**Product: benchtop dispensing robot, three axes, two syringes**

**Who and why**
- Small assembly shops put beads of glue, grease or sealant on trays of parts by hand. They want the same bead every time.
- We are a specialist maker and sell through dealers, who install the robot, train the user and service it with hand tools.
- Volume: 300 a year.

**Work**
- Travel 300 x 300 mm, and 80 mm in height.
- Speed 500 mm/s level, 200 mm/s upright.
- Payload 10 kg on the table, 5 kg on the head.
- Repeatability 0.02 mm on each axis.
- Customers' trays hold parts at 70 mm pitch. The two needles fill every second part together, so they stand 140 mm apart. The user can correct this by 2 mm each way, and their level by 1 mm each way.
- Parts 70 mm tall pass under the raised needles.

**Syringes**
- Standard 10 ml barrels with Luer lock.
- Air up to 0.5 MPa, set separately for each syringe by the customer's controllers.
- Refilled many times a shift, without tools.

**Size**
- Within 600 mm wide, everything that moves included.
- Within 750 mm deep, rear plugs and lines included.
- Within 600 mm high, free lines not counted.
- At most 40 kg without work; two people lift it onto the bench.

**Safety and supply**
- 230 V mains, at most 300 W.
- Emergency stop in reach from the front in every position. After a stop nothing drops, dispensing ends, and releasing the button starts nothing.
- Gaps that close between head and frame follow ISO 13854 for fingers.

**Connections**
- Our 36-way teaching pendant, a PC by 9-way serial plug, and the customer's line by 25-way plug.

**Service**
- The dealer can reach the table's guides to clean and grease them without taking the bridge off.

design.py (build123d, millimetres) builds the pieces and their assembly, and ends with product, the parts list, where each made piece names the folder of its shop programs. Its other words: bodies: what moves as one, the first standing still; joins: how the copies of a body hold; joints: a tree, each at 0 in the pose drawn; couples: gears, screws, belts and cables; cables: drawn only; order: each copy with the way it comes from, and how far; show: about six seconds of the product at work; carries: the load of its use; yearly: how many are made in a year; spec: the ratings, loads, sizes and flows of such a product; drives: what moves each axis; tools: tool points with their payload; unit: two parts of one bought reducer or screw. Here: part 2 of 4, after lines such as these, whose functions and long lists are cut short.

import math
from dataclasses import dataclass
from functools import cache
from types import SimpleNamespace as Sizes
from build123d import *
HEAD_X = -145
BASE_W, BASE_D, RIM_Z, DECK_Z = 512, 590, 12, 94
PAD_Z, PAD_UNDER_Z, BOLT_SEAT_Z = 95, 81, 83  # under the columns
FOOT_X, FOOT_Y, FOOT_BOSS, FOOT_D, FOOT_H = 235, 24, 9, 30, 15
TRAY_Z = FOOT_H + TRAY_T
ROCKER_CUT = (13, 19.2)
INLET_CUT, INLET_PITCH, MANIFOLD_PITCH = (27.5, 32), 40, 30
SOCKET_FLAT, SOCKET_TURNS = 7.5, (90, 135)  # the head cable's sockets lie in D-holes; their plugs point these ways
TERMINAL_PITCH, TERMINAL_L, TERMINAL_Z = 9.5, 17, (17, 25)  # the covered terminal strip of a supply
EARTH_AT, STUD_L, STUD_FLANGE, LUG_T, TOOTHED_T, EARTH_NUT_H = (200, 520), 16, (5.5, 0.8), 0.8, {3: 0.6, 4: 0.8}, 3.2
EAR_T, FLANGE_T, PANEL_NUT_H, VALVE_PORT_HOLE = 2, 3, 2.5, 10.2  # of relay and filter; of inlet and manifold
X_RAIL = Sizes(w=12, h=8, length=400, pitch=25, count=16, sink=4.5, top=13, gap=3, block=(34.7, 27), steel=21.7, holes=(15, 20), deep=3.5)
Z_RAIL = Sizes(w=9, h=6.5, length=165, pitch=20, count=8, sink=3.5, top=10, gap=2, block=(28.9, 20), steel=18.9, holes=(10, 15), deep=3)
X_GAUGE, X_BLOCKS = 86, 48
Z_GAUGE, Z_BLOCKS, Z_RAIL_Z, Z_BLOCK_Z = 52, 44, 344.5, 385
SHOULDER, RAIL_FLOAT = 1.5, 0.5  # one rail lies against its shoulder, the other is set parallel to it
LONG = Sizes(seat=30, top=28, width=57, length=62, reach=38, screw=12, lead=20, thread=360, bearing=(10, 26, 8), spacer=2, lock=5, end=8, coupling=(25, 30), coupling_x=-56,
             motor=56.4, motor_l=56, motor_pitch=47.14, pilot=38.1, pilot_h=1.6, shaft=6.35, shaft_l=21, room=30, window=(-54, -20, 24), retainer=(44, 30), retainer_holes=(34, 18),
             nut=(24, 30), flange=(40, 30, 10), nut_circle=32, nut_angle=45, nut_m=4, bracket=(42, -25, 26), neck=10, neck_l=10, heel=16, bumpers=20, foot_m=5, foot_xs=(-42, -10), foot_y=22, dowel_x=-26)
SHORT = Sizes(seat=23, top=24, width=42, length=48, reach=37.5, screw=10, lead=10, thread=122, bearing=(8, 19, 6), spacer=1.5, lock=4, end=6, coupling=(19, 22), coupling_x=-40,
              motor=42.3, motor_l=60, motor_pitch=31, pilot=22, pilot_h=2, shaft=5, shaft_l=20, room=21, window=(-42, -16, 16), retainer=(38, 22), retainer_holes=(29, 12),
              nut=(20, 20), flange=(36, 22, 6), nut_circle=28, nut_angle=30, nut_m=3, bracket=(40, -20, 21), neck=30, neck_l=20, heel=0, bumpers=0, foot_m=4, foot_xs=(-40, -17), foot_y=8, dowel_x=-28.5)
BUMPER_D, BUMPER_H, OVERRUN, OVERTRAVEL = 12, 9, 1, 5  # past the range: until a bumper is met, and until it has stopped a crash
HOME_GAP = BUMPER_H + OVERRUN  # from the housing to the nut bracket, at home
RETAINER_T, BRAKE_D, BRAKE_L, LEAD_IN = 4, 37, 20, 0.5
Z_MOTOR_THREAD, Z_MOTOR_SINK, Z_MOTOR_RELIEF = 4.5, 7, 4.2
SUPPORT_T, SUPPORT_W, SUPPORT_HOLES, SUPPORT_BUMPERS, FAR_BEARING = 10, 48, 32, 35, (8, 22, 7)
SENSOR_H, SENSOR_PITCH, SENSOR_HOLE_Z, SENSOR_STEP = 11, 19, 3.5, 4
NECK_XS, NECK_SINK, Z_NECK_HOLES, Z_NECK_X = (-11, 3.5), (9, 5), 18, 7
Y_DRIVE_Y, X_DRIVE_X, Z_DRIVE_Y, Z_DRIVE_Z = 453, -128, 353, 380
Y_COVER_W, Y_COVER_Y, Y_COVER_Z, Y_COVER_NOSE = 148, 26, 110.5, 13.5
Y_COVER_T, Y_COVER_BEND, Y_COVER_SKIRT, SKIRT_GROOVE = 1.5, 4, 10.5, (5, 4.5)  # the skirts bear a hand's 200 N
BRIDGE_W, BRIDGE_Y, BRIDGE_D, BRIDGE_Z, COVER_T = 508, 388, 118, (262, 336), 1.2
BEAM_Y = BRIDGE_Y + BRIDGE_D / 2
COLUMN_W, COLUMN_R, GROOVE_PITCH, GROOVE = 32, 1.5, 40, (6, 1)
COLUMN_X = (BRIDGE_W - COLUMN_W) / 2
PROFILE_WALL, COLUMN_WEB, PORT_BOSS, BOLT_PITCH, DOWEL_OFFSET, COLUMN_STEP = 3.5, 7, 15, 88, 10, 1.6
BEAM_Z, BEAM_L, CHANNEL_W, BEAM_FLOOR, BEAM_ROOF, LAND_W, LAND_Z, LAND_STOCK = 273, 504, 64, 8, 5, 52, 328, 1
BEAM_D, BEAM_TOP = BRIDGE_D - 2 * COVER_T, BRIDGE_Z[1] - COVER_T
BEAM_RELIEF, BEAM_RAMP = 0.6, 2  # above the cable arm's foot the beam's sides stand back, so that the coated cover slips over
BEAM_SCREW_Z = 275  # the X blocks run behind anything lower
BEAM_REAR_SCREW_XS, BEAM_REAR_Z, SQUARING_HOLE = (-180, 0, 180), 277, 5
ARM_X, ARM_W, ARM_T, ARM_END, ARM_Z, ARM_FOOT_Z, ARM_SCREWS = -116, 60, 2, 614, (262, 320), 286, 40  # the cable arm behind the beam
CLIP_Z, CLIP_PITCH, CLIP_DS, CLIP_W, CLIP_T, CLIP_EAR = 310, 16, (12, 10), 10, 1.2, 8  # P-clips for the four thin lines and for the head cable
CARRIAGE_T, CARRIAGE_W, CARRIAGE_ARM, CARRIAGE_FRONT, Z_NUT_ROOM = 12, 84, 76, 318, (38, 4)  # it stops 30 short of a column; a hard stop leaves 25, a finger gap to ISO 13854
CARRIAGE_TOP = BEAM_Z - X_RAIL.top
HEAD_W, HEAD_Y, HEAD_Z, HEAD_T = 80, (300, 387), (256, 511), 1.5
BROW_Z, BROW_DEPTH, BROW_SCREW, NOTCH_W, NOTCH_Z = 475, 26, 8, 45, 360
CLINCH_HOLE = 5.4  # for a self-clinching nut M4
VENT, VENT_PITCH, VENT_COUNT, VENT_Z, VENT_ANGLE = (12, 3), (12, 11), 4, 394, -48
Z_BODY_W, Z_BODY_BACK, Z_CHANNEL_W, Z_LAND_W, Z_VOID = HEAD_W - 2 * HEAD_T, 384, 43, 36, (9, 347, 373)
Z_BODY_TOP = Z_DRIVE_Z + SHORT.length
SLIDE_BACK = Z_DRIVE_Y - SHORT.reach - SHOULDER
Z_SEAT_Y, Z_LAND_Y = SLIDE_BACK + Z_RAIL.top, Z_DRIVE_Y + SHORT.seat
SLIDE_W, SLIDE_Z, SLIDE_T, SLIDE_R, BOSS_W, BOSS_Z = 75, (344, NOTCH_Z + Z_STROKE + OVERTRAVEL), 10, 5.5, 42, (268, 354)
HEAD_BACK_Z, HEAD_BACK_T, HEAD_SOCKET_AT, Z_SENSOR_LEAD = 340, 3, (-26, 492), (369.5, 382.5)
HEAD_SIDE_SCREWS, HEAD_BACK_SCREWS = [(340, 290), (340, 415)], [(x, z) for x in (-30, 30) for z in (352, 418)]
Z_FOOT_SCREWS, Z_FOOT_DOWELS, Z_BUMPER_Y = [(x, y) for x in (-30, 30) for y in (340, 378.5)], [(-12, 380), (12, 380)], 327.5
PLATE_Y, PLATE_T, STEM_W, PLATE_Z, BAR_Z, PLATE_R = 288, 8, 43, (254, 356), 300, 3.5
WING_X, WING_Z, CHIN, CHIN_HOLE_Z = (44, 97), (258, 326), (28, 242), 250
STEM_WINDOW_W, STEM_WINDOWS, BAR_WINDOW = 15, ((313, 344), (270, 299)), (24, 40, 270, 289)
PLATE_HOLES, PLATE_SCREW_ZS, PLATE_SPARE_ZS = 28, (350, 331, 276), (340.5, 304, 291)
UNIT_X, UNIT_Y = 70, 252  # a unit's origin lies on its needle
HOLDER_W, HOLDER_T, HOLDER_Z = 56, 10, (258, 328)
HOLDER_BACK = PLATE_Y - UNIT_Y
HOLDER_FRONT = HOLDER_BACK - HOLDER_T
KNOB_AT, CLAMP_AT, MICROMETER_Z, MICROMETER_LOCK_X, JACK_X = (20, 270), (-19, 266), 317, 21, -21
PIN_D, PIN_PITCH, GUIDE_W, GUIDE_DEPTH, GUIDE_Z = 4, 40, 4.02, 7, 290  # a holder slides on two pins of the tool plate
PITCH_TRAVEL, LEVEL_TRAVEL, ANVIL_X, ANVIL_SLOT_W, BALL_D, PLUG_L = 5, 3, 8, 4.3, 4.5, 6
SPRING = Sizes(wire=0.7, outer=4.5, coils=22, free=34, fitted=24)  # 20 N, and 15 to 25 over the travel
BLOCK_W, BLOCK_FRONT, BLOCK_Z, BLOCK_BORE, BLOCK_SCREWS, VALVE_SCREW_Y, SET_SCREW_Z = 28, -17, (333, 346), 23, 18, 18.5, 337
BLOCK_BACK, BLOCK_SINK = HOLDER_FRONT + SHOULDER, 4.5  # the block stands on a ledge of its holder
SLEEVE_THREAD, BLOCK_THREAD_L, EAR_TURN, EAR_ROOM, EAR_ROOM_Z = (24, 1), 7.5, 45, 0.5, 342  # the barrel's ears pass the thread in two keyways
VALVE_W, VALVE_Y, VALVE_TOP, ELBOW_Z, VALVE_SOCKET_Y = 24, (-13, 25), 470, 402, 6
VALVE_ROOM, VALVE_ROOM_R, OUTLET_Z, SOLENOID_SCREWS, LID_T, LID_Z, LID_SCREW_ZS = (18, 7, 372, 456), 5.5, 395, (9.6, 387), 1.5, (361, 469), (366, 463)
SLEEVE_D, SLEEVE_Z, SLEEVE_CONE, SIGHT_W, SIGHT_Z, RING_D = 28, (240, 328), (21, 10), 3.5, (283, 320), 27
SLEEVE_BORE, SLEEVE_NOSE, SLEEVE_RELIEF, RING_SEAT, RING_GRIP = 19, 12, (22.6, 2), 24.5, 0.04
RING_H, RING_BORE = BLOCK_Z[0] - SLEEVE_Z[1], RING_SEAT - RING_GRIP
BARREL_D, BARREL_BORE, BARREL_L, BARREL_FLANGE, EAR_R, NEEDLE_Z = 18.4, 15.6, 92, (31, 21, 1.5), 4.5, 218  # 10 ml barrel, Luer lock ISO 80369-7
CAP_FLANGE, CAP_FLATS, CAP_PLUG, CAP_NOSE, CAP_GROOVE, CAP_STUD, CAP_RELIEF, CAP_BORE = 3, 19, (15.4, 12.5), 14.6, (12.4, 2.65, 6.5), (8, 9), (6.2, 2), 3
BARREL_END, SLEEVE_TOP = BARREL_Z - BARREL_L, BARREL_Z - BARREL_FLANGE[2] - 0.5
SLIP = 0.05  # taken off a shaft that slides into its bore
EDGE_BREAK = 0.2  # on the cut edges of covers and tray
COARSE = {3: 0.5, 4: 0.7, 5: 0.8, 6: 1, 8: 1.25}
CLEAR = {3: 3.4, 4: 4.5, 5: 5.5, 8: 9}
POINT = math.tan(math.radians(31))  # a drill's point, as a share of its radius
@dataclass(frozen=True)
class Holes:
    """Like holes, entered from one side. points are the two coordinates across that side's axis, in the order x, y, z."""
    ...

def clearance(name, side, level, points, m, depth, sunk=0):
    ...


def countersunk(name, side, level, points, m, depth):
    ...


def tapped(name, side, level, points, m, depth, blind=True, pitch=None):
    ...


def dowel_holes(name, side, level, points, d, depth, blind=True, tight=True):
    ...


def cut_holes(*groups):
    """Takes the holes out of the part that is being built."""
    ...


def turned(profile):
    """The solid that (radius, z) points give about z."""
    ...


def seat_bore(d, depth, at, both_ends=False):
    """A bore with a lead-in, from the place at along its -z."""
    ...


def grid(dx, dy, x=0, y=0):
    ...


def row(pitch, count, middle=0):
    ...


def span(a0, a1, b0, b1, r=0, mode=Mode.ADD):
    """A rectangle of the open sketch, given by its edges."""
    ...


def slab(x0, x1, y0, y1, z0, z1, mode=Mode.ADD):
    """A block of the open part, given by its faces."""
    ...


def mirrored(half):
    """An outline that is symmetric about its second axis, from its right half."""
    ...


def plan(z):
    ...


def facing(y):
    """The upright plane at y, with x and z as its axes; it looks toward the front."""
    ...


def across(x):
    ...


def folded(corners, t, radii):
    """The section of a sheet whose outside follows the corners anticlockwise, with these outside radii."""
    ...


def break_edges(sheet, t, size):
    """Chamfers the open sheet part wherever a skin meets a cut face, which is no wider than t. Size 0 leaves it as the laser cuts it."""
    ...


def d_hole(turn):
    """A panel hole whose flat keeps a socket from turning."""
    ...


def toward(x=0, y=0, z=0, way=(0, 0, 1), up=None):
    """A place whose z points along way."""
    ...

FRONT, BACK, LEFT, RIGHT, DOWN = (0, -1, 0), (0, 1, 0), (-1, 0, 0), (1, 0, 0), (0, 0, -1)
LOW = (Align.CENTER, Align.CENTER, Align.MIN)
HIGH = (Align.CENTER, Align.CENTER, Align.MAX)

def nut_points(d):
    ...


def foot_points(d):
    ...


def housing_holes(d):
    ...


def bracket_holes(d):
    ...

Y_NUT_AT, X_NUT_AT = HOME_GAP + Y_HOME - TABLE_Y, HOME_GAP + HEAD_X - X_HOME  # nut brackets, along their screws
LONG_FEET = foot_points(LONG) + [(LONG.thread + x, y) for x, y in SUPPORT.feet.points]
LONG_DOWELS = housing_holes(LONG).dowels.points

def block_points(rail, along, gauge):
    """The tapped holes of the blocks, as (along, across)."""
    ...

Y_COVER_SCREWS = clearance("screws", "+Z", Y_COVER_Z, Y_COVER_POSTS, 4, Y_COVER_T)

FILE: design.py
def make_y_cover(edge_break=EDGE_BREAK):
    """Comes off from above, to clean and grease the Y axis. Its screws' flat heads are painted with it and pass under the table."""
    half, bend, low = Y_COVER_W / 2, Y_COVER_BEND, DECK_Z + 0.5
    skirt = (Y_COVER_Y + Y_COVER_NOSE + 4, BASE_D - 8)
    with BuildPart() as cover:
        with BuildSketch(across(0)):
            add(folded([(BASE_D, low), (BASE_D, Y_COVER_Z), (Y_COVER_Y, Y_COVER_Z), (Y_COVER_Y, low)], Y_COVER_T, [bend, Y_COVER_NOSE]))
        extrude(amount=half, both=True)
        with BuildSketch(plan(Y_COVER_Z)):  # room for the skirts, with a relief at each end
            for s in (-1, 1):
                span(s * (half - bend - 1), s * half, skirt[0] - 2, skirt[1] + 2)
        extrude(amount=-Y_COVER_T, mode=Mode.SUBTRACT)
        with BuildSketch(facing(skirt[0])):
            add(folded([(half, Y_COVER_Z - Y_COVER_SKIRT), (half, Y_COVER_Z), (-half, Y_COVER_Z), (-half, Y_COVER_Z - Y_COVER_SKIRT)], Y_COVER_T, [bend, bend]))
        extrude(amount=skirt[1] - skirt[0], dir=BACK)
        break_edges(cover, Y_COVER_T, edge_break)
        cut_holes(Y_COVER_SCREWS)
    return cover.part


# ================================================================ bridge
COLUMN_PORTS = grid(0, BOLT_PITCH)
COLUMN = Sizes(
    foot=tapped("foot bolts", "-Z", PAD_Z, COLUMN_PORTS, 8, 21),
    top=tapped("beam bolts", "+Z", BEAM_Z, COLUMN_PORTS, 8, 21),
    foot_dowels=dowel_holes("foot dowels", "-Z", PAD_Z, grid(0, BOLT_PITCH, -DOWEL_OFFSET), 4, 7),
    top_dowel=dowel_holes("beam dowel", "+Z", BEAM_Z, [(-DOWEL_OFFSET, BOLT_PITCH / 2)], 4, 7))


def column_section():
    """The extrusion: three cells, two bolt ports, and two grooves in the inner face, which looks toward -x."""
    with BuildSketch() as section:
        RectangleRounded(COLUMN_W, BRIDGE_D, COLUMN_R)
        with Locations(*grid(0, GROOVE_PITCH, -COLUMN_W / 2)):
            RectangleRounded(2 * GROOVE[1], GROOVE[0], 0.5, mode=Mode.SUBTRACT)
        with BuildSketch(mode=Mode.SUBTRACT) as cells:
            Rectangle(COLUMN_W - 2 * PROFILE_WALL, BRIDGE_D - 2 * PROFILE_WALL)
            with Locations(*COLUMN_PORTS):
                Rectangle(COLUMN_W, COLUMN_WEB, mode=Mode.SUBTRACT)
                Circle(PORT_BOSS / 2, mode=Mode.SUBTRACT)
            fillet(cells.vertices(), 1.5)
        with Locations(*COLUMN_PORTS):
            Circle(COLUMN.top.d / 2, mode=Mode.SUBTRACT)
    return section.sketch


def make_column():
    with BuildPart() as column:
        extrude(column_section().moved(Pos(Z=PAD_Z)), BEAM_Z - PAD_Z)
        with BuildSketch(plan(BRIDGE_Z[0])):  # two pads stay for the beam; the beam cover slips over the step
            Rectangle(COLUMN_W, BRIDGE_D)
            for s in (-1, 1):
                span(-COLUMN_W / 2, COLUMN_W / 2 - COLUMN_STEP, s * CHANNEL_W / 2, s * (BRIDGE_D / 2 - COLUMN_STEP), mode=Mode.SUBTRACT)
        extrude(amount=BEAM_Z - BRIDGE_Z[0], mode=Mode.SUBTRACT)
        cut_holes(*vars(COLUMN).values())
    return column.part


BEAM_BOLTS = grid(2 * COLUMN_X, BOLT_PITCH)
X_SHOULDERS = (-(X_GAUGE + X_RAIL.w) / 2, (X_GAUGE + X_RAIL.w) / 2 + RAIL_FLOAT)
X_SHOULDER_L = X_RAIL.length + 10
BEAM = Sizes(
    rails=tapped("X rail screws", "-Z", BEAM_Z, [(x, y) for y in row(X_GAUGE, 2) for x in row(X_RAIL.pitch, X_RAIL.count)], 3, BEAM_FLOOR, blind=False),
    bolts=clearance("column bolts", "-Z", BEAM_Z, BEAM_BOLTS, 8, BEAM_FLOOR),
    # The beam turns on the left column's dowel until it is square to Y; the right one only leads it into place.
    pivot=dowel_holes("left column's dowel", "-Z", BEAM_Z, [(DOWEL_OFFSET - COLUMN_X, -BOLT_PITCH / 2)], 4, BEAM_FLOOR, blind=False, tight=False),
    squaring=Holes("right column's dowel", "-Z", BEAM_Z, [(COLUMN_X - DOWEL_OFFSET, BOLT_PITCH / 2)], SQUARING_HOLE, BEAM_FLOOR),
    access=Holes("access to the bolts", "+Z", BEAM_TOP, BEAM_BOLTS, 15, BEAM_ROOF + 2),
    drive=clearance("X drive screws", "+Z", BEAM_TOP, [(X_DRIVE_X + x, y) for x, y in LONG_FEET], 5, BEAM_TOP - LAND_Z, 3),
    drive_dowels=dowel_holes("X drive dowels", "+Z", BEAM_TOP, [(X_DRIVE_X + x, y) for x, y in LONG_DOWELS], 4, BEAM_TOP - LAND_Z, blind=False, tight=False),
    arm=tapped("cable arm screws", "+Y", BEAM_D / 2, grid(ARM_SCREWS, 0, ARM_X, BEAM_REAR_Z), 4, 8),
    front=tapped("front cover screw", "-Y", -BEAM_D / 2, [(0, BEAM_SCREW_Z)], 3, 6),
    rear=tapped("rear cover screws", "+Y", BEAM_D / 2, [(x, BEAM_REAR_Z) for x in BEAM_REAR_SCREW_XS], 3, 6))


def beam_section():
    """The extrusion, in y and z: a channel for the drive and its leads, between two cells that carry the rails. The cover is screwed to a land low on each side"""
    low, roof, side = BEAM_Z - SHOULDER, BEAM_TOP - BEAM_ROOF, BEAM_D / 2 - BEAM_RELIEF
    with BuildSketch() as section:
        Polygon(*mirrored([(BEAM_D / 2, low), (BEAM_D / 2, ARM_FOOT_Z), (side, ARM_FOOT_Z + BEAM_RAMP), (side, BEAM_TOP)]), align=None)
        fillet(section.vertices().group_by(Axis.Y)[-1], 2)
        span(-CHANNEL_W / 2, CHANNEL_W / 2, low - 5, roof, 1.5, Mode.SUBTRACT)
        span(-LAND_W / 2, LAND_W / 2, LAND_Z - LAND_STOCK, roof)
        for s in (-1, 1):
            span(s * (CHANNEL_W / 2 + PROFILE_WALL), s * (side - PROFILE_WALL), BEAM_Z + BEAM_FLOOR, roof, 2, Mode.SUBTRACT)
    return section.sketch


def make_beam():
    with BuildPart() as beam:
        extrude(across(0) * beam_section(), BEAM_L / 2, both=True)
        with BuildSketch(plan(BEAM_Z)):  # rail seats and column seats, in one plane
            Rectangle(BEAM_L, BEAM_D)
            for y in X_SHOULDERS:
                span(-X_SHOULDER_L / 2, X_SHOULDER_L / 2, y, math.copysign(BEAM_D / 2, y), mode=Mode.SUBTRACT)
        extrude(amount=-SHOULDER, mode=Mode.SUBTRACT)
        with BuildSketch(plan(LAND_Z)):
            Rectangle(BEAM_L, LAND_W)
        extrude(amount=-LAND_STOCK, mode=Mode.SUBTRACT)
        cut_holes(*vars(BEAM).values())
    return beam.part


BEAM_COVER = Sizes(
    front=clearance("front screw", "-Y", -BRIDGE_D / 2, BEAM.front.points, 3, COVER_T),
    rear=clearance("rear screws", "+Y", BRIDGE_D / 2, BEAM.rear.points, 3, COVER_T),
    arm=clearance("cable arm screws", "+Y", BRIDGE_D / 2, BEAM.arm.points, 4, COVER_T))


def make_beam_cover(edge_break=EDGE_BREAK):
    """A lid with four sides, open at the corners by a third of a millimetre."""
    low, top = BRIDGE_Z[0] + 0.3, BRIDGE_Z[1]
    x, y, bend, gap = BRIDGE_W / 2, BRIDGE_D / 2, 2 * COVER_T, 0.3
    with BuildPart() as cover:
        with BuildSketch(across(0)):
            add(folded([(y, low), (y, top), (-y, top), (-y, low)], COVER_T, [bend, bend]))
        extrude(amount=x, both=True)
        with BuildSketch(plan(top)):
            for s in (-1, 1):
                span(s * (x - bend - 1), s * x, -y, y)
        extrude(amount=-bend - 1, mode=Mode.SUBTRACT)
        with BuildSketch(facing(0)):
            add(folded([(x, low), (x, top), (-x, top), (-x, low)], COVER_T, [bend, bend]))
        extrude(amount=y - bend - 1, both=True)
        for s in (-1, 1):
            slab(s * (x - COVER_T), s * x, COVER_T + gap - y, y - COVER_T - gap, low, top - bend - 1)
        break_edges(cover, COVER_T, edge_break)
        cut_holes(*vars(BEAM_COVER).values())
    return cover.part


ARM_ROOT = BRIDGE_Y + BRIDGE_D
ARM = Sizes(
    foot=clearance("beam screws", "+Y", ARM_ROOT + ARM_T, grid(ARM_SCREWS, 0, 0, BEAM_REAR_Z), 4, ARM_T),
    access=Holes("access to the beam screws", "+Y", ARM_END, grid(ARM_SCREWS, 0, 0, BEAM_REAR_Z), 9, ARM_T),
    clips=clearance("clip screws", "+Y", ARM_END, [(s * (CLIP_PITCH / 2 + d / 2 + CLIP_EAR), CLIP_Z) for s, d in zip((-1, 1), CLIP_DS)], 4, ARM_T))


def make_cable_arm():
    """Carries the five moving lines, clear of the beam's edge and of the deck"""
    low, top = ARM_Z
    with BuildPart() as arm:
        with BuildSketch(across(0)):
            add(folded([(ARM_ROOT, ARM_FOOT_Z), (ARM_ROOT, low), (ARM_END, low), (ARM_END, top)], ARM_T, [2 * ARM_T, 2 * ARM_T]))
        extrude(amount=ARM_W / 2, both=True)
        fillet([edge for edge in arm.edges().filter_by(Axis.Y) if edge.center().Z > BEAM_REAR_Z], 4)
        cut_holes(*vars(ARM).values())
    return arm.part


CARRIAGE_Z = CARRIAGE_TOP - CARRIAGE_T
CARRIAGE = Sizes(
    blocks=clearance("block screws", "-Z", CARRIAGE_Z, [(x, BEAM_Y + y) for x, y in block_points(X_RAIL, X_BLOCKS, X_GAUGE)], 3, CARRIAGE_T, 5),
    neck=Holes("nut bracket screws", "-Z", CARRIAGE_Z, [(X_DRIVE_X + X_NUT_AT + x - HEAD_X, BEAM_Y) for x in NECK_XS], CLEAR[5], CARRIAGE_T, sink=NECK_SINK),
    body=clearance("Z body screws", "-Z", CARRIAGE_Z, Z_FOOT_SCREWS, 5, CARRIAGE_T, 5),
    dowels=dowel_holes("Z body dowels", "+Z", CARRIAGE_TOP, Z_FOOT_DOWELS, 4, 7, tight=False),
    edge=dowel_holes("reference pins", "+Z", CARRIAGE_TOP, grid(X_BLOCKS, 0, 0, BEAM_Y - (X_GAUGE - X_RAIL.block[1] - PIN_D) / 2), PIN_D, 7),
    bumper=tapped("bumper", "+Z", CARRIAGE_TOP, [(0, Z_BUMPER_Y)], 4, 7))


def make_x_carriage():
    """Hangs on the four X blocks, with two pins against the front pair, and reaches out under the beam to carry the head"""
    half, arm = CARRIAGE_W / 2, CARRIAGE_ARM / 2
    with BuildPart() as carriage:
        with BuildSketch(plan(CARRIAGE_Z)) as outline:
            Polygon(*mirrored([(arm, CARRIAGE_FRONT), (arm, BRIDGE_Y - 2), (half, BRIDGE_Y + 6), (half, BRIDGE_Y + BRIDGE_D - 1)]), align=None)
            fillet(outline.vertices(), 8)
        extrude(amount=CARRIAGE_T)
        with BuildSketch(plan(CARRIAGE_TOP)):  # the Z nut's flange dips in here while the bumper gives
            with Locations((0, Z_DRIVE_Y)):
                Circle(Z_NUT_ROOM[0] / 2)
        extrude(amount=-Z_NUT_ROOM[1], mode=Mode.SUBTRACT)
        cut_holes(*vars(CARRIAGE).values())
    return carriage.part


# ================================================================ head
Z_SHOULDERS = (-(Z_GAUGE + Z_RAIL.w) / 2, (Z_GAUGE + Z_RAIL.w) / 2 + RAIL_FLOAT)
Z_BODY = Sizes(
    rails=tapped("Z rail screws", "-Y", Z_SEAT_Y, [(x, z) for x in row(Z_GAUGE, 2) for z in row(Z_RAIL.pitch, Z_RAIL.count, Z_RAIL_Z)], 3, 7),
    drive=clearance("Z drive screws", "+Y", Z_BODY_BACK, [(y, Z_DRIVE_Z - x) for x, y in foot_points(SHORT)], 4, Z_BODY_BACK - Z_LAND_Y, 2.5),
    drive_dowels=dowel_holes("Z drive dowels", "+Y", Z_BODY_BACK, [(y, Z_DRIVE_Z - x) for x, y in housing_holes(SHORT).dowels.points], 4, Z_BODY_BACK - Z_LAND_Y, blind=False, tight=False),
    back=tapped("back screws", "+Y", Z_BODY_BACK, HEAD_BACK_SCREWS, 3, 7),
    foot=tapped("carriage screws", "-Z", CARRIAGE_TOP, Z_FOOT_SCREWS, 5, 11),
    dowels=dowel_holes("carriage dowels", "-Z", CARRIAGE_TOP, Z_FOOT_DOWELS, 4, 7),
    lead=Holes("way for the sensor lead", "-X", -Z_BODY_W / 2, [Z_SENSOR_LEAD], 6, (Z_BODY_W - Z_CHANNEL_W) / 2),
    left=tapped("left cover screws", "-X", -Z_BODY_W / 2, HEAD_SIDE_SCREWS, 3, 7),
    right=tapped("right cover screws", "+X", Z_BODY_W / 2, HEAD_SIDE_SCREWS, 3, 7))


def z_body_section():
    """The extrusion: a channel whose hollow legs carry the Z rails"""
    front, floor = Z_SEAT_Y - LAND_STOCK, Z_LAND_Y + 1
    with BuildSketch() as section:
        span(-Z_BODY_W / 2, Z_BODY_W / 2, front, Z_BODY_BACK, 1)
        span(-Z_CHANNEL_W / 2, Z_CHANNEL_W / 2, front - 5, floor, 1, Mode.SUBTRACT)
        span(-Z_LAND_W / 2, Z_LAND_W / 2, Z_LAND_Y - LAND_STOCK, floor)
        for x in row((Z_BODY_W + Z_CHANNEL_W) / 2, 2):
            span(x - Z_VOID[0] / 2, x + Z_VOID[0] / 2, *Z_VOID[1:], 3, Mode.SUBTRACT)
    return section.sketch


def make_z_body():
    with BuildPart() as body:
        extrude(z_body_section().moved(Pos(Z=CARRIAGE_TOP)), Z_BODY_TOP - CARRIAGE_TOP)
        with BuildSketch(plan(CARRIAGE_TOP)):  # rail seats, and the seat of the drive
            span(*Z_SHOULDERS, Z_SEAT_Y - LAND_STOCK, Z_SEAT_Y)
            span(-Z_LAND_W / 2, Z_LAND_W / 2, Z_LAND_Y - LAND_STOCK, Z_LAND_Y)
        extrude(amount=Z_BODY_TOP - CARRIAGE_TOP, mode=Mode.SUBTRACT)
        cut_holes(*vars(Z_BODY).values())
    return body.part


PLATE_SCREWS = [(x, z) for x in row(PLATE_HOLES, 2) for z in PLATE_SCREW_ZS]
PLATE_DOWELS = [(0, PLATE_SCREW_ZS[0]), (0, (STEM_WINDOWS[0][0] + STEM_WINDOWS[1][1]) / 2)]
PLATE_BACK = PLATE_Y + PLATE_T
SLIDE_LAND = ((Z_RAIL.block[1] - Z_GAUGE) / 2, (Z_GAUGE - Z_RAIL.block[1]) / 2 - RAIL_FLOAT)
SLIDE = Sizes(
    blocks=clearance("block screws", "-Y", SLIDE_BACK - SLIDE_T, [(x, Z_BLOCK_Z + z) for z, x in block_points(Z_RAIL, Z_BLOCKS, Z_GAUGE)], 3, SLIDE_T, 4.5),
    neck=clearance("nut bracket screws", "-Y", SLIDE_BACK - SLIDE_T, [(y, Z_DRIVE_Z - HOME_GAP - x) for x, y in bracket_holes(SHORT).neck.points], 4, SLIDE_T + SHOULDER, 5),
    plate=tapped("tool plate screws", "-Y", PLATE_BACK, PLATE_SCREWS, 3, 9),
    dowels=dowel_holes("tool plate dowels", "-Y", PLATE_BACK, PLATE_DOWELS, 4, 7))


def make_z_slide():
    """Its boss reaches through the notch of the head cover, and its plate keeps the notch shut to fingers over the whole stroke. A land on its back takes the nut bracket, and lies against the left blocks."""
    with BuildPart() as slide:
        with BuildSketch(facing(SLIDE_BACK)) as outline:
            Polygon(*mirrored([(BOSS_W / 2, BOSS_Z[0]), (BOSS_W / 2, SLIDE_Z[0]), (SLIDE_W / 2, SLIDE_Z[0]), (SLIDE_W / 2, SLIDE_Z[1])]), align=None)
            fillet(outline.vertices(), SLIDE_R)
        extrude(amount=SLIDE_BACK - PLATE_BACK)
        with BuildSketch(facing(PLATE_BACK)):
            span(-SLIDE_W / 2, SLIDE_W / 2, SLIDE_Z[0] - 2 * SLIDE_R, SLIDE_Z[1])
            span(-BOSS_W / 2, BOSS_W / 2, *BOSS_Z, SLIDE_R, Mode.SUBTRACT)
        extrude(amount=PLATE_BACK - SLIDE_BACK + SLIDE_T, mode=Mode.SUBTRACT)
        with BuildSketch(facing(SLIDE_BACK + SHOULDER)):
            add(outline.sketch_local)
            span(*SLIDE_LAND, BOSS_Z[0], SLIDE_Z[1], mode=Mode.INTERSECT)
        extrude(amount=SHOULDER)
        cut_holes(*vars(SLIDE).values())
    return slide.part


HEAD_COVER = Sizes(
    left=clearance("left screws", "-X", -HEAD_W / 2, HEAD_SIDE_SCREWS, 3, HEAD_T),
    right=clearance("right screws", "+X", HEAD_W / 2, HEAD_SIDE_SCREWS, 3, HEAD_T))


BROW_SLOPE = Vector(0, BROW_DEPTH, HEAD_Z[1] - BROW_Z).normalized()
AT_BROW_SCREW = toward(*(Vector(0, HEAD_Y[0] + BROW_DEPTH, HEAD_Z[1]) - BROW_SLOPE * BROW_SCREW), Vector(RIGHT).cross(BROW_SLOPE))


def make_head_cover(edge_break=EDGE_BREAK):
    """Front, sides, brow and roof in one sheet; brow and roof fold in between the sides. It lifts off upward, past the tools. A screw blanks the accessory thread in its brow."""
    half, bend, gap, (front, back), (low, top) = HEAD_W / 2, 2 * HEAD_T, 0.5, HEAD_Y, HEAD_Z
    split = BROW_Z - 3  # the side bends end here
    outline = [(back, top), (front + BROW_DEPTH, top), (front, BROW_Z), (front, low)]
    with BuildPart() as cover:
        with BuildSketch(plan(low)):
            add(folded([(-half, back), (-half, front), (half, front), (half, back)], HEAD_T, [bend, bend]))
        extrude(amount=top - low, dir=(0, 0, 1))
        with BuildSketch(across(0)):
            Polygon(*outline, (Z_BODY_BACK, low), (Z_BODY_BACK, HEAD_BACK_Z), (back, HEAD_BACK_Z), align=None)  # cut back where it passes the beam
        extrude(amount=half, both=True, mode=Mode.INTERSECT)
        slab(-half, half, front, front + bend + 1, split - 1.5, top, Mode.SUBTRACT)
        with BuildSketch(across(0)):
            add(folded([*outline[:3], (front, split)], HEAD_T, [bend, bend]))
        extrude(amount=half - HEAD_T - gap, both=True)
        slab(bend + 1 - half, half - bend - 1, front, front + HEAD_T, split - 1.5, split)
        with BuildSketch(facing(front)):
            span(-NOTCH_W / 2, NOTCH_W / 2, low - 5, NOTCH_Z, 2)
            with Locations((0, VENT_Z)):
                with GridLocations(*VENT_PITCH, VENT_COUNT, VENT_COUNT):
                    SlotOverall(*VENT, rotation=VENT_ANGLE)
        extrude(amount=-HEAD_T, mode=Mode.SUBTRACT)
        break_edges(cover, HEAD_T, edge_break)
        cut_holes(*vars(HEAD_COVER).values())
        with Locations(AT_BROW_SCREW):
            Cylinder(CLINCH_HOLE / 2, 3 * HEAD_T, mode=Mode.SUBTRACT)
    return cover.part


HEAD_BACK_HOLES = countersunk("screws", "+Y", Z_BODY_BACK + HEAD_BACK_T, HEAD_BACK_SCREWS, 3, HEAD_BACK_T)


def make_head_back():
    """Shuts the head behind the motor, and bears the pull of the head cable"""
    with BuildPart() as back:
        with BuildSketch(facing(Z_BODY_BACK)):
            span(0.3 - Z_BODY_W / 2, Z_BODY_W / 2 - 0.3, HEAD_BACK_Z, HEAD_Z[1] - HEAD_T - 0.3, 1)
            with Locations(HEAD_SOCKET_AT):
                add(d_hole(SOCKET_TURNS[1]), mode=Mode.SUBTRACT)
            with Locations(*[(10, z) for z in row(8, 6, Z_BODY_TOP + SHORT.motor_l / 2)]):
                SlotOverall(36, 3, mode=Mode.SUBTRACT)  # the motor's warm air leaves here
        extrude(amount=-HEAD_BACK_T)
        cut_holes(HEAD_BACK_HOLES)
    return back.part


# ================================================================ tool plate and dispensing units
UNIT_XS = (-UNIT_X, UNIT_X)
LEVEL_PINS, PITCH_PINS, ANVIL_PIN = [(JACK_X, MICROMETER_Z - PIN_PITCH), (JACK_X, MICROMETER_Z)], grid(PIN_PITCH, 0, 0, GUIDE_Z), (ANVIL_X, MICROMETER_Z)
PLATE = Sizes(
    screws=clearance("slide screws", "-Y", PLATE_Y, PLATE_SCREWS, 3, PLATE_T, 3.3),
    spare=tapped("accessory holes", "-Y", PLATE_Y, [(x, z) for x in row(PLATE_HOLES, 2) for z in PLATE_SPARE_ZS], 3, PLATE_T, blind=False),
    chin=tapped("hole for a height probe", "-Y", PLATE_Y, [(0, CHIN_HOLE_Z)], 6, PLATE_T, blind=False),
    clamps=tapped("holder screws", "-Y", PLATE_Y, [(at + x, z) for at in UNIT_XS for x, z in (KNOB_AT, CLAMP_AT)], 4, PLATE_T, blind=False),
    pins=dowel_holes("guide pins", "-Y", PLATE_Y, [(at + x, z) for at, pins in zip(UNIT_XS, (LEVEL_PINS, [*PITCH_PINS, ANVIL_PIN])) for x, z in pins], PIN_D, PLATE_T, blind=False),
    dowels=dowel_holes("slide dowels", "+Y", PLATE_BACK, PLATE_DOWELS, 4, 5, tight=False))


def make_tool_plate():
    half = [(CHIN[0] / 2, CHIN[1]), (CHIN[0] / 2, PLATE_Z[0]), (WING_X[0], PLATE_Z[0]), (WING_X[0] + 8, WING_Z[0]), (WING_X[1], WING_Z[0]), (WING_X[1], WING_Z[1]),
            (WING_X[0], WING_Z[1]), (WING_X[0], BAR_Z), (STEM_W / 2, BAR_Z), (STEM_W / 2, PLATE_Z[1])]
    with BuildPart() as plate:
        with BuildSketch(facing(PLATE_BACK)) as outline:
            Polygon(*mirrored(half), align=None)
            fillet(outline.vertices(), PLATE_R)
            for window in STEM_WINDOWS:
                span(-STEM_WINDOW_W / 2, STEM_WINDOW_W / 2, *window, PLATE_R, Mode.SUBTRACT)
            for s in (-1, 1):
                span(s * BAR_WINDOW[0], s * BAR_WINDOW[1], *BAR_WINDOW[2:], PLATE_R, Mode.SUBTRACT)
        extrude(amount=PLATE_T)
        cut_holes(*vars(PLATE).values())
    return plate.part


BLOCK_MIDDLE = sum(BLOCK_Z) / 2
HOLDER_MIDDLE = HOLDER_BACK - HOLDER_T / 2
BLOCK_POINTS = grid(BLOCK_SCREWS, 0, 0, BLOCK_MIDDLE)
HOLDER_SCREWS = clearance("block screws", "+Y", HOLDER_BACK, BLOCK_POINTS, 4, HOLDER_BACK - BLOCK_BACK, BLOCK_SINK)
STEM_DEPTH = HOLDER_W / 2 - ANVIL_X - PIN_D
HOLDER = Sizes(
    stem=dowel_holes("micrometer stem", "+X", HOLDER_W / 2, [(HOLDER_MIDDLE, MICROMETER_Z)], 6, STEM_DEPTH, tight=False),
    spring=Holes("return spring", "-X", -HOLDER_W / 2, [(HOLDER_MIDDLE, MICROMETER_Z)], 5, HOLDER_W - STEM_DEPTH, blind=True, thread=(6, COARSE[6], PLUG_L + 2)),
    lock=tapped("micrometer lock", "+Z", HOLDER_Z[1], [(MICROMETER_LOCK_X, HOLDER_MIDDLE)], 3, HOLDER_Z[1] - MICROMETER_Z, blind=False))
JACK = tapped("jack screw", "+Z", HOLDER_Z[1], [(JACK_X, HOLDER_MIDDLE)], 3, HOLDER_Z[1] - MICROMETER_Z - PIN_D / 2, blind=False)


def slot_lengths(travel):
    """Of a clamping slot, which ends a holder's travel, and of a slot on a pin."""
    return PIN_D + travel, PIN_D + travel + 1


def holder_plate(pins, travel, turn):
    """Slides on two pins of the tool plate, and two screws clamp it; turn is the way of its slots."""
    clamping, guiding = slot_lengths(travel)
    with BuildPart() as holder:
        with BuildSketch(facing(HOLDER_BACK)) as outline:
            Polygon(*mirrored([(HOLDER_W / 2, HOLDER_Z[0]), (HOLDER_W / 2, HOLDER_Z[1]), (BLOCK_W / 2 + 1, HOLDER_Z[1]), (BLOCK_W / 2 + 1, BLOCK_Z[1])]), align=None)
            fillet(outline.vertices(), 3)
            with Locations(KNOB_AT, CLAMP_AT):
                SlotOverall(clamping, CLEAR[4], rotation=turn, mode=Mode.SUBTRACT)
        extrude(amount=HOLDER_T)
        with BuildSketch(facing(HOLDER_BACK)):
            with Locations(*pins):
                SlotOverall(guiding, GUIDE_W, rotation=turn)
        extrude(amount=GUIDE_DEPTH, mode=Mode.SUBTRACT)
        slab(-HOLDER_W / 2, HOLDER_W / 2, HOLDER_FRONT, BLOCK_BACK, *BLOCK_Z, Mode.SUBTRACT)  # the block's ledge
        cut_holes(HOLDER_SCREWS)
    return holder.part


def make_tool_holder():
    """The right holder sets the pitch of the needles. A third pin lies between the micrometer and a spring with a ball, so that it follows both ways."""
    with BuildPart() as holder:
        add(holder_plate(PITCH_PINS, PITCH_TRAVEL, 0))
        with BuildSketch(facing(HOLDER_BACK)):
            with Locations(ANVIL_PIN):
                SlotOverall(slot_lengths(PITCH_TRAVEL)[1], ANVIL_SLOT_W)
        extrude(amount=GUIDE_DEPTH, mode=Mode.SUBTRACT)
        cut_holes(*vars(HOLDER).values())
    return holder.part


def make_level_holder():
    """The left holder levels the needles. It hangs on a jack screw that stands on its upper pin."""
    with BuildPart() as holder:
        add(holder_plate(LEVEL_PINS, LEVEL_TRAVEL, 90))
        cut_holes(JACK)
    return holder.part

def make_return_spring():
    with BuildPart() as spring:
        Cylinder(SPRING.outer / 2, SPRING.fitted, align=LOW)
        Cylinder(SPRING.outer / 2 - SPRING.wire, SPRING.fitted, align=LOW, mode=Mode.SUBTRACT)
    return spring.part


BLOCK = Sizes(
    holder=tapped("holder screws", "+Y", BLOCK_BACK, BLOCK_POINTS, 4, 9.5),
    valve=clearance("valve body screw", "-Z", BLOCK_Z[0], [(0, VALVE_SCREW_Y)], 4, BLOCK_Z[1] - BLOCK_Z[0], 4.5),
    drag=tapped("sleeve's drag screw", "-Y", BLOCK_FRONT, [(0, SET_SCREW_Z)], 4, -BLOCK_FRONT - BLOCK_BORE / 2 + 1, blind=False))


def ears(play=0):
    """The outline of a barrel's flange, as it lies in the block."""
    body, tip, reach = BARREL_FLANGE[1] / 2 + play, EAR_R + play, BARREL_FLANGE[0] / 2 - EAR_R
    sine = (body - tip) / reach
    cosine = math.sqrt(1 - sine ** 2)
    with BuildSketch() as outline:
        with BuildLine():
            for turn in (1, -1):
                flank = [(turn * x, turn * y) for x, y in ((body * sine, -body * cosine), (reach + tip * sine, -tip * cosine), (reach + tip * sine, tip * cosine), (body * sine, body * cosine))]
                Line(*flank[:2])
                RadiusArc(*flank[1:3], -tip)
                Line(*flank[2:])
                RadiusArc(flank[3], (-flank[3][0], flank[3][1]), -body)
        make_face()
    return outline.sketch.rotate(Axis.Z, EAR_TURN)


def make_barrel_block():
    """The barrel goes in from below, in its sleeve, which is screwed in by hand. The valve body stays on."""
    with BuildPart() as block:
        with BuildSketch(plan(BLOCK_Z[0])):
            span(-BLOCK_W / 2, BLOCK_W / 2, BLOCK_FRONT, BLOCK_BACK, 1.5)
        extrude(amount=BLOCK_Z[1] - BLOCK_Z[0])
        seat_bore(BLOCK_BORE, BLOCK_Z[1] - BLOCK_Z[0], toward(z=BLOCK_Z[1]))
        with BuildSketch(plan(BLOCK_Z[0])):
            Circle(SLEEVE_THREAD[0] / 2)
        extrude(amount=BLOCK_THREAD_L, mode=Mode.SUBTRACT)
        extrude(plan(BLOCK_Z[0]) * ears(EAR_ROOM), EAR_ROOM_Z - BLOCK_Z[0], dir=(0, 0, 1), mode=Mode.SUBTRACT)
        cut_holes(*vars(BLOCK).values())
    return block.part


VALVE = Sizes(
    outlet=Holes("air way down", "-Z", BLOCK_Z[1], [(0, 0)], 5, OUTLET_Z + 0.5 - BLOCK_Z[1], blind=True),
    cap=tapped("air cap", "-Z", BLOCK_Z[1], [(0, 0)], CAP_STUD[0], CAP_STUD[1] + 2),
    block=tapped("block screw", "-Z", BLOCK_Z[1], BLOCK.valve.points, 4, 9),
    inlet=Holes("air way in", "+X", VALVE_W / 2, [(0, ELBOW_Z)], 2.5, VALVE_W / 2 + 1.5, blind=True),
    elbow=tapped("elbow", "+X", VALVE_W / 2, [(0, ELBOW_Z)], 5, 6),
    ports=Holes("valve ports", "+Y", VALVE_ROOM[1], [(0, ELBOW_Z), (0, OUTLET_Z - 1)], 2, VALVE_ROOM[1]),
    solenoid=tapped("valve screws", "+Y", VALVE_ROOM[1], grid(SOLENOID_SCREWS[0], 0, 0, SOLENOID_SCREWS[1]), 3, 5),
    lid=tapped("lid screws", "+Y", VALVE_Y[1], [(0, z) for z in LID_SCREW_ZS], 3, 6),
    leads=Holes("way for the leads", "+Z", VALVE_TOP, [(0, VALVE_SOCKET_Y)], 9.2, 26, blind=True, thread=(10, 0.75, 8)))


def make_valve_body():
    """The air comes in at the side, passes the solenoid valve in the pocket, and goes down to the barrel."""
    wide, floor, z0, z1 = VALVE_ROOM
    with BuildPart() as body:
        with BuildSketch(plan(BLOCK_Z[1])):
            span(-VALVE_W / 2, VALVE_W / 2, *VALVE_Y)
        extrude(amount=VALVE_TOP - BLOCK_Z[1])
        with BuildSketch(facing(floor)):
            span(-wide / 2, wide / 2, z0, z1, VALVE_ROOM_R)
        extrude(amount=floor - VALVE_Y[1], mode=Mode.SUBTRACT)
        cut_holes(*vars(VALVE).values())
    return body.part


LID_HOLES = clearance("screws", "+Y", VALVE_Y[1] + LID_T, VALVE.lid.points, 3, LID_T)


def make_valve_lid():
    """The valve vents through it"""
    with BuildPart() as lid:
        with BuildSketch(facing(VALVE_Y[1])):
            span(0.5 - VALVE_W / 2, VALVE_W / 2 - 0.5, *LID_Z, 2)
            with Locations((0, VALVE_ROOM[3] - 12)):
                SlotOverall(10, 3, mode=Mode.SUBTRACT)
        extrude(amount=-LID_T)
        cut_holes(LID_HOLES)
    return lid.part


def make_air_cap():
    """Screwed into the valve body with thread sealant; its O-ring shuts the barrel. z = 0 is the top of its flange"""
    plug, groove, stud, relief, flange = CAP_PLUG[0] / 2, CAP_GROOVE[0] / 2, CAP_STUD[0] / 2, CAP_RELIEF[0] / 2, (BLOCK_BORE - SLIP) / 2
    nose, tip, seal = CAP_NOSE / 2, -CAP_FLANGE - CAP_PLUG[1], -CAP_FLANGE - CAP_GROOVE[2]
    with BuildPart() as cap:
        with BuildSketch(Plane.XZ):
            Polygon((CAP_BORE / 2, tip), (nose - 0.6, tip), (nose, tip + 1.5), (nose, seal - CAP_GROOVE[1]), (groove, seal - CAP_GROOVE[1]), (groove, seal), (plug, seal), (plug, -CAP_FLANGE),
                    (flange - LEAD_IN, -CAP_FLANGE), (flange, LEAD_IN - CAP_FLANGE), (flange, 0), (relief, 0), (relief, CAP_RELIEF[1]), (stud, CAP_RELIEF[1]),
                    (stud, CAP_STUD[1] - 0.8), (stud - 0.8, CAP_STUD[1]), (CAP_BORE / 2, CAP_STUD[1]), align=None)
        revolve(axis=Axis.Z)
        with Locations(*[(s * (CAP_FLATS + 4) / 2, 0, 0) for s in (-1, 1)]):
            Box(4, BLOCK_BORE, CAP_FLANGE, align=HIGH, mode=Mode.SUBTRACT)  # spanner flats
    return cap.part


def cone_z(d):
    """Where the barrel's shoulder, and its seat in the sleeve, have this diameter."""
    return BARREL_END + (d - BARREL_D) / 2 * POINT


SLEEVE_NECK = [(SLEEVE_THREAD[0] / 2 - 0.7, SLEEVE_TOP), (SLEEVE_THREAD[0] / 2, SLEEVE_TOP - 0.7)]
RELIEF_Z = BLOCK_Z[0] - SLEEVE_RELIEF[1]
SLEEVE_SEAT = [(SLEEVE_THREAD[0] / 2, RELIEF_Z), (RING_SEAT / 2, RELIEF_Z - 0.5), (RING_SEAT / 2, SLEEVE_Z[1]), (SLEEVE_D / 2, SLEEVE_Z[1])]


def make_barrel_sleeve():
    """The barrel stands in its cone, which centres the needle, sets its height and bears the air's push."""
    outside, relief = SLEEVE_D / 2, SLEEVE_RELIEF[0] / 2
    with BuildPart() as sleeve:
        with BuildSketch(Plane.XZ):
            Polygon(*SLEEVE_NECK, (SLEEVE_THREAD[0] / 2, BLOCK_Z[0]), (relief, BLOCK_Z[0]), (relief, RELIEF_Z), *SLEEVE_SEAT, (outside, SLEEVE_Z[0] + SLEEVE_CONE[1]), (SLEEVE_CONE[0] / 2, SLEEVE_Z[0]),
                    (SLEEVE_NOSE / 2, SLEEVE_Z[0]), *[(d / 2, cone_z(d)) for d in (SLEEVE_NOSE, SLEEVE_BORE)], (SLEEVE_BORE / 2, SLEEVE_TOP), align=None)
        revolve(axis=Axis.Z)
        with BuildSketch(facing(0)):
            with Locations((0, sum(SIGHT_Z) / 2)):
                SlotOverall(SIGHT_Z[1] - SIGHT_Z[0], SIGHT_W, rotation=90)
        extrude(amount=outside, mode=Mode.SUBTRACT)
    return sleeve.part


def make_height_ring():
    """Pressed on the sleeve; it stops against the block, and so sets how far the sleeve goes in."""
    with BuildPart() as ring:
        Cylinder(RING_D / 2, RING_H, align=LOW)
        Cylinder(RING_BORE / 2, RING_H, align=LOW, mode=Mode.SUBTRACT)
    return ring.part


# ================================================================ bought parts, most with their axis along z
def rod(d, z0, z1, mode=Mode.ADD):
    with Locations((0, 0, (z0 + z1) / 2)):
        Cylinder(d / 2, abs(z1 - z0), mode=mode)


def hexagon(flats, z0, z1, mode=Mode.ADD):
    with Locations((0, 0, z0)):
        add(Solid.extrude(Face(Wire.make_polygon([Vector(flats / math.sqrt(3), 0, 0).rotate(Axis.Z, 60 * k) for k in range(6)])), (0, 0, z1 - z0)), mode=mode)


def make_cap_screw(m, length):
    """ISO 4762"""
    head, key = {3: (5.5, 2.5), 4: (7, 3), 5: (8.5, 4), 8: (13, 6)}[m]
    tip = min(0.12 * m, 0.6)
    with BuildPart() as screw:
        add(turned([(0, -length), (m / 2 - tip, -length), (m / 2, tip - length), (m / 2, 0), (head / 2, 0), (head / 2, 0.9 * m), (head / 2 - 0.09 * m, m), (0, m)]))
        hexagon(key, 0.45 * m, m, Mode.SUBTRACT)
    return screw.part


def make_button_screw(m, length):
    """ISO 7380"""
    head, key, high, tip = 1.9 * m, {3: 2, 4: 2.5, 5: 3}[m], 0.55 * m, 0.12 * m
    with BuildPart() as screw:
        with BuildSketch(Plane.XZ):
            with BuildLine():
                Polyline((0.4 * m, high), (0, high), (0, -length), (m / 2 - tip, -length), (m / 2, tip - length), (m / 2, 0), (head / 2, 0), (head / 2, 0.15 * high))
                RadiusArc((head / 2, 0.15 * high), (0.4 * m, high), -1.1 * m)
            make_face()
        revolve(axis=Axis.Z)
        hexagon(key, 0.4 * high, high, Mode.SUBTRACT)
    return screw.part


def make_countersunk_screw(m, length):
    """ISO 10642"""
    head, tip = 2.24 * m, 0.1 * m
    with BuildPart() as screw:
        add(turned([(0, -length), (m / 2 - tip, -length), (m / 2, tip - length), (m / 2, (m - head) / 2), (head / 2, 0), (0, 0)]))
        hexagon(2 * m / 3, -0.44 * m, 0, Mode.SUBTRACT)
    return screw.part


def make_low_head_screw(m, length):
    with BuildPart() as screw:
        add(turned([(0, -length), (0.38 * m, -length), (m / 2, 0.12 * m - length), (m / 2, 0), (m, 0), (m, 0.4), (m - 1, 0.9), (0, 0.9)]))
        hexagon(m / 2, -1, 0.9, Mode.SUBTRACT)
    return screw.part


def make_set_screw(m, length):
    """ISO 4026"""
    with BuildPart() as screw:
        add(turned([(0, -length), (0.4 * m, -length), (m / 2, 0.1 * m - length), (m / 2, 0), (0, 0)]))
        hexagon(m / 2, -0.39 * m, 0, Mode.SUBTRACT)
    return screw.part


def make_drag_screw():
    """M4 x 5; its nylon tip ends on z = 0."""
    with BuildPart() as screw:
        add(turned([(0, 0), (1, 0), (1, 1), (1.6, 1), (2, 1.4), (2, 5), (0, 5)]))
        hexagon(2, 3, 5, Mode.SUBTRACT)
    return screw.part


def make_nut(m, flats, high):
    with BuildPart() as nut:
        hexagon(flats, 0, high)
        add(turned([(m / 2, 0), (flats / 2, 0), (0.58 * flats, 0.062 * flats), (0.58 * flats, high - 0.062 * flats), (flats / 2, high), (m / 2, high)]), mode=Mode.INTERSECT)
    return nut.part


def make_nylon_nut(m):
    """ISO 10511"""
    flats, high = {3: (5.5, 4), 4: (7, 5)}[m]
    with BuildPart() as nut:
        add(make_nut(m, flats, 0.8 * m))
        add(turned([(m / 2, 0.8 * m), (flats / 2 - 0.2, 0.8 * m), (flats / 2 - 0.2, high - 0.6), (0.4 * flats, high), (m / 2, high)]))
    return nut.part


def make_clinch_nut():
    with BuildPart() as nut:
        rod(7.9, 0, 2)
        rod(CLINCH_HOLE, -0.9, 0)
        rod(4, -0.9, 2, Mode.SUBTRACT)
    return nut.part


def make_ring(bore, outside, high):
    with BuildPart() as ring:
        rod(outside, 0, high)
        rod(bore, 0, high, Mode.SUBTRACT)
    return ring.part


def make_dowel(d, length):
    """ISO 2338"""
    with BuildPart() as pin:
        rod(d, 0, length)
        chamfer(pin.edges().filter_by(GeomType.CIRCLE), d / 10)
    return pin.part


def make_ball():
    with BuildPart() as ball:
        Sphere(BALL_D / 2)
    return ball.part


def make_p_clip(d):
    """Drawn closed; the cable runs along y, the screw is at +x."""
    with BuildPart() as clip:
        with BuildSketch(Plane.XZ):
            span(0, d / 2 + CLIP_EAR + CLIP_W / 2, 0, 2 * CLIP_T)
            with Locations((0, d / 2 + CLIP_T)):
                Circle(d / 2 + CLIP_T)
                Circle(d / 2, mode=Mode.SUBTRACT)
        extrude(amount=CLIP_W / 2, both=True)
        cut_holes(Holes("screw", "+Z", 2 * CLIP_T, [(d / 2 + CLIP_EAR, 0)], 4.4, 2 * CLIP_T))
    return clip.part


HEXAGON_STANDOFF_M = 4  # thread, major diameter
HEXAGON_STANDOFF_L = 15  # length
HEXAGON_STANDOFF_AF = 7  # width across flats
HEXAGON_STANDOFF_DEPTH = 7.5  # thread depth from each end; half of L where it runs right through


def make_hexagon_standoff_standoff():
    up = (Align.CENTER, Align.CENTER, Align.MIN)
    with BuildPart() as standoff:
        Cylinder(0.59 * HEXAGON_STANDOFF_AF, HEXAGON_STANDOFF_L, align=up)
        chamfer(standoff.edges().filter_by(GeomType.CIRCLE), 0.08 * HEXAGON_STANDOFF_AF)  # turned ends, which cut the hexagon's corners
        with BuildSketch():
            RegularPolygon(HEXAGON_STANDOFF_AF / 2, 6, major_radius=False, rotation=30)
        extrude(amount=HEXAGON_STANDOFF_L, mode=Mode.INTERSECT)
        with Locations((0, 0, 0), (0, 0, HEXAGON_STANDOFF_L - HEXAGON_STANDOFF_DEPTH)):
            Cylinder(HEXAGON_STANDOFF_M / 2, HEXAGON_STANDOFF_DEPTH, align=up, mode=Mode.SUBTRACT)  # threads, at their major diameter
    return standoff.part


def make_earth_stud():
    """ISO 13918 PT; it is welded to the bare tray, and masked while the tray is coated."""
    with BuildPart() as stud:
        rod(4, 0, STUD_L)
        chamfer(stud.edges().group_by(Axis.Z)[-1], 0.5)
        rod(STUD_FLANGE[0], 0, STUD_FLANGE[1])
    return stud.part


def make_ring_terminal():
    with BuildPart() as terminal:
        rod(8, 0, LUG_T)
        slab(0, 8, -2, 2, 0, LUG_T)
        with Locations(toward(7, 0, 2.2, RIGHT)):
            Cylinder(2.2, 10, align=LOW)
        rod(4.3, 0, LUG_T, Mode.SUBTRACT)
    return terminal.part


def make_inner_ring(bearing):
    bore, outside, wide = bearing
    return make_ring(bore, bore + 0.32 * (outside - bore), wide)


def make_outer_ring(bearing):
    bore, outside, wide = bearing
    return make_ring(bore + 0.32 * (outside - bore) + 0.5, outside, wide)


def make_circlip():
    """DIN 471, 8 x 0.8"""
    with BuildPart() as clip:
        with BuildSketch():
            with Locations((0, 0.3)):
                Circle(5)
            span(-3.3, 3.3, -7, -3, 1)
            Circle(7.6 / 2, mode=Mode.SUBTRACT)
            span(-0.9, 0.9, -7, 0, mode=Mode.SUBTRACT)
            with Locations(*grid(4.2, 0, 0, -5.6)):
                Circle(0.6, mode=Mode.SUBTRACT)
        extrude(amount=0.8)
    return clip.part


def rail_section(rail, play):
    w, waist, h = rail.w / 2 + play, 0.42 * rail.w + play, rail.h
    return mirrored([(w, -play), (w, 0.45 * h), (waist, 0.58 * h), (waist, 0.68 * h), (w, 0.8 * h), (w, 0.95 * h + play), (w - 0.05 * h, h + play)])


def rail_holes(rail):
    return Holes("screws", "+Z", rail.h, [(x, 0) for x in row(rail.pitch, rail.count)], 3.5, rail.h, sink=(6, rail.sink))


def make_rail(rail):
    """Runs along x, on z = 0."""
    with BuildPart() as bar:
        with BuildSketch(Plane.YZ):
            Polygon(*rail_section(rail, 0), align=None)
        extrude(amount=rail.length / 2, both=True)
        cut_holes(rail_holes(rail))
    return bar.part


def make_rail_block(rail):
    length, wide = rail.block
    with BuildPart() as block:
        slab(-rail.steel / 2, rail.steel / 2, -wide / 2, wide / 2, rail.gap, rail.top)
        slab(-length / 2, length / 2, 0.4 - wide / 2, wide / 2 - 0.4, rail.gap, rail.top - 0.5)  # end caps with wipers
        with BuildSketch(Plane.YZ):
            Polygon(*rail_section(rail, 0.05), align=None)
        extrude(amount=length, both=True, mode=Mode.SUBTRACT)
        cut_holes(Holes("screws", "+Z", rail.top, grid(*rail.holes), 3, rail.deep))
    return block.part


def screw_ends(d):
    """Along a ball screw, from its shoulder: where the journal, the lock thread and the drive end stop."""
    journal = -2 * d.bearing[2]
    return journal, d.coupling_x + d.coupling[1] + 0.5, d.coupling_x + 0.6 * d.coupling[1]


def make_ball_screw(d):
    _, thread, end = screw_ends(d)
    with BuildPart() as screw:
        rod(d.screw, 0, d.thread)
        rod(d.bearing[0], thread, 0)
        rod(d.end, end, thread)
        if d is LONG:
            groove = d.thread + FAR_BEARING[2]
            rod(FAR_BEARING[0], d.thread, groove)
            rod(7.6, groove, groove + 0.9)  # DIN 471
            rod(FAR_BEARING[0], groove + 0.9, d.thread + SUPPORT_T)
        ends = screw.edges().filter_by(GeomType.CIRCLE).sort_by(Axis.Z)
        chamfer([ends[0], ends[-1]], LEAD_IN)
    return screw.part


def make_ball_nut(d):
    """The flange bears on z = 0, the body lies below."""
    across_flange, flats, thick = d.flange
    with BuildPart() as nut:
        with BuildSketch():
            Circle(across_flange / 2)
            Rectangle(across_flange, flats, mode=Mode.INTERSECT)
            with Locations(*nut_points(d)):
                Circle(CLEAR[d.nut_m] / 2, mode=Mode.SUBTRACT)
        extrude(amount=thick)
        rod(d.nut[0], -d.nut[1] + 0.5, 0)
        chamfer(nut.edges().filter_by(GeomType.CIRCLE).sort_by(Axis.Z)[0], 0.8)
        rod(d.screw + 0.1, -d.nut[1], thick, Mode.SUBTRACT)
    return nut.part


def make_coupling(d):
    """Two slit clamp hubs and two disc packs, which take up 0.1 between the motor's pilot and the bearing seat."""
    outside, length = d.coupling
    with BuildPart() as coupling:
        rod(outside, 0, 0.4 * length)
        rod(outside - 3, 0.4 * length, 0.6 * length)
        rod(outside, 0.6 * length, length)
        rod(d.shaft, 0, 0.55 * length, Mode.SUBTRACT)
        rod(d.end, 0.55 * length, length, Mode.SUBTRACT)
        for z0, z1 in ((0, 0.35 * length), (0.65 * length, length)):
            slab(0, outside, -0.5, 0.5, z0, z1, Mode.SUBTRACT)
            with Locations(toward(0.32 * outside, 3, (z0 + z1) / 2, BACK)):
                Cylinder(0.11 * outside, outside, align=LOW, mode=Mode.SUBTRACT)  # the clamp screw sits here
    return coupling.part


def motor_socket(d):
    return Vector(0, -d.motor / 2 - 3.5, 8 - d.motor_l)


def make_motor(d):
    """NEMA 23 or 17; the flange's face lies on z = 0, the lead socket at -y."""
    corners = grid(d.motor_pitch, d.motor_pitch)
    with BuildPart() as motor:
        with BuildSketch() as outline:
            Rectangle(d.motor, d.motor)
            chamfer(outline.vertices(), 4)
        extrude(amount=-d.motor_l)
        cut_holes(Holes("screws", "+Z", 0, corners, *((5.1, 5) if d is LONG else (3, Z_MOTOR_THREAD))))
        if d is LONG:
            with BuildSketch(plan(-5)):
                with Locations(*grid(d.motor_pitch + 10, d.motor_pitch + 10)):
                    RectangleRounded(19.6, 19.6, 4.8)
            extrude(amount=-d.motor_l, mode=Mode.SUBTRACT)
        rod(d.pilot, 0, d.pilot_h)
        rod(d.shaft + 0.1, 2 - d.motor_l if d is LONG else -d.motor_l, d.pilot_h, Mode.SUBTRACT)
        at = motor_socket(d)
        slab(-8, 8, at.Y, 1 - d.motor / 2, at.Z - 3, at.Z + 3)
    return motor.part


def make_motor_shaft(d):
    with BuildPart() as shaft:
        rod(d.shaft, 2.5 - d.motor_l if d is LONG else 2 - d.motor_l - BRAKE_L, d.shaft_l)
        chamfer(shaft.edges().group_by(Axis.Z)[-1], 0.4)
        slab(-d.shaft, d.shaft, d.shaft / 2 - 0.5, d.shaft, d.shaft_l - 15, d.shaft_l, Mode.SUBTRACT)
    return shaft.part


def make_brake():
    """On the Z motor's rear shaft."""
    with BuildPart() as brake:
        rod(BRAKE_D, -SHORT.motor_l - BRAKE_L, -SHORT.motor_l)
        rod(SHORT.shaft + 0.1, 1 - SHORT.motor_l - BRAKE_L, -SHORT.motor_l, Mode.SUBTRACT)
    return brake.part


def make_bumper():
    with BuildPart() as bumper:
        add(turned([(0, -6), (2, -6), (2, 0), (BUMPER_D / 2, 0), (BUMPER_D / 2 - 1, BUMPER_H), (0, BUMPER_H)]))
    return bumper.part


def make_home_sensor():
    """Lies on z = 0; its slot opens toward +y."""
    with BuildPart() as sensor:
        slab(-12.5, 12.5, 0, 7, 0, 3)
        slab(-6.5, 6.5, 0, SENSOR_H, 0, 6)
        slab(-2.5, 2.5, 3.5, SENSOR_H, 0, 6, Mode.SUBTRACT)
        cut_holes(Holes("screws", "+Z", 3, grid(SENSOR_PITCH, 0, 0, SENSOR_HOLE_Z), 3.2, 3))
    return sensor.part


def make_foot():
    with BuildPart() as foot:
        add(turned([(0, -FOOT_H), (FOOT_D / 2 - 2.5, -FOOT_H), (FOOT_D / 2, 0), (4, 0), (4, 19.4), (3.4, 20), (0, 20)]))
    return foot.part


def supply_terminal(supply, k):
    """Where a lead ends in terminal k, in the product, and a point in line behind it."""
    x, y, z = supply.at[0] + row(TERMINAL_PITCH, supply.ends)[k], supply.at[1] + supply.size[0] / 2, TRAY_Z + TERMINAL_Z[0] + 2.5
    return (x, y - TERMINAL_L, z), (x, y + 18, z)


def make_terminal_cover(supply):
    half, end = supply.ends * TERMINAL_PITCH / 2 + 0.75, supply.size[0] / 2
    with BuildPart() as cover:
        slab(-half, half, end - TERMINAL_L, end, TERMINAL_Z[1], TERMINAL_Z[1] + 1)
    return cover.part


def make_supply(supply):
    """Its length runs along y, the terminals at the rear."""
    length, wide, high = supply.size
    edge, strip = length / 2 - TERMINAL_L, supply.ends * TERMINAL_PITCH / 2
    with BuildPart() as case:
        slab(-wide / 2, wide / 2, -length / 2, edge, 0, high)
        slab(-wide / 2, wide / 2, edge, length / 2, 0, 1.5)
        slab(-strip, strip, edge, length / 2 - 1, 0, TERMINAL_Z[0])
        with BuildSketch(plan(TERMINAL_Z[0])):
            with Locations(*[(x, edge + 8) for x in row(TERMINAL_PITCH, supply.ends + 1)]):
                Rectangle(1.5, 16)
        extrude(amount=TERMINAL_Z[1] - TERMINAL_Z[0])
        with BuildSketch(plan(high)):
            with Locations(*[(0, y) for y in row(12, length // 14, -8.5)]):
                Rectangle(wide - 20, 4)
        extrude(amount=-1.5, mode=Mode.SUBTRACT)
        cut_holes(Holes("screws", "-Z", 0, grid(*reversed(supply.holes)), supply.m, supply.screw_in + 1))
    return case.part


def make_module(module):
    """A relay or a filter: a case with two ears."""
    wide, length, high = module.size
    with BuildPart() as case:
        Box(wide, length, high, align=LOW)
        fillet(case.edges().filter_by(Axis.Z), 3)
        with BuildSketch():
            RectangleRounded(14, module.pitch + 10, 4)
        extrude(amount=EAR_T)
        cut_holes(clearance("screws", "+Z", EAR_T, grid(0, module.pitch), 3, EAR_T))
    return case.part


INLET_BODY, SWITCH_BODY = [size - 0.4 for size in INLET_CUT], [size - 0.3 for size in ROCKER_CUT]


def make_inlet():
    """IEC 60320 C14, with a fuse drawer."""
    with BuildPart() as inlet:
        with BuildSketch():
            RectangleRounded(INLET_CUT[0] + 4, INLET_CUT[1] + 4, 2)
            SlotOverall(INLET_PITCH + 10, 12)
        extrude(amount=FLANGE_T)
        with BuildSketch():
            RectangleRounded(*INLET_BODY, 2.3)
        extrude(amount=-24)
        with BuildSketch(plan(FLANGE_T)):
            Polygon(*mirrored([(12.3, -4), (12.3, 7.6), (7.3, 12.6)]), align=None)
            with Locations((-7, 2.3), (7, 2.3), (0, 6.3)):
                Rectangle(2, 4, mode=Mode.SUBTRACT)
        extrude(amount=-16.5, mode=Mode.SUBTRACT)
        slab(-4, 4, -14, -12, 1.5, FLANGE_T, Mode.SUBTRACT)
        with Locations((-7, 2.3, -28), (7, 2.3, -28), (0, 6.3, -28)):
            Box(0.8, 4.8, 8)
        cut_holes(countersunk("screws", "+Z", FLANGE_T, grid(INLET_PITCH, 0), 3, FLANGE_T))
    return inlet.part
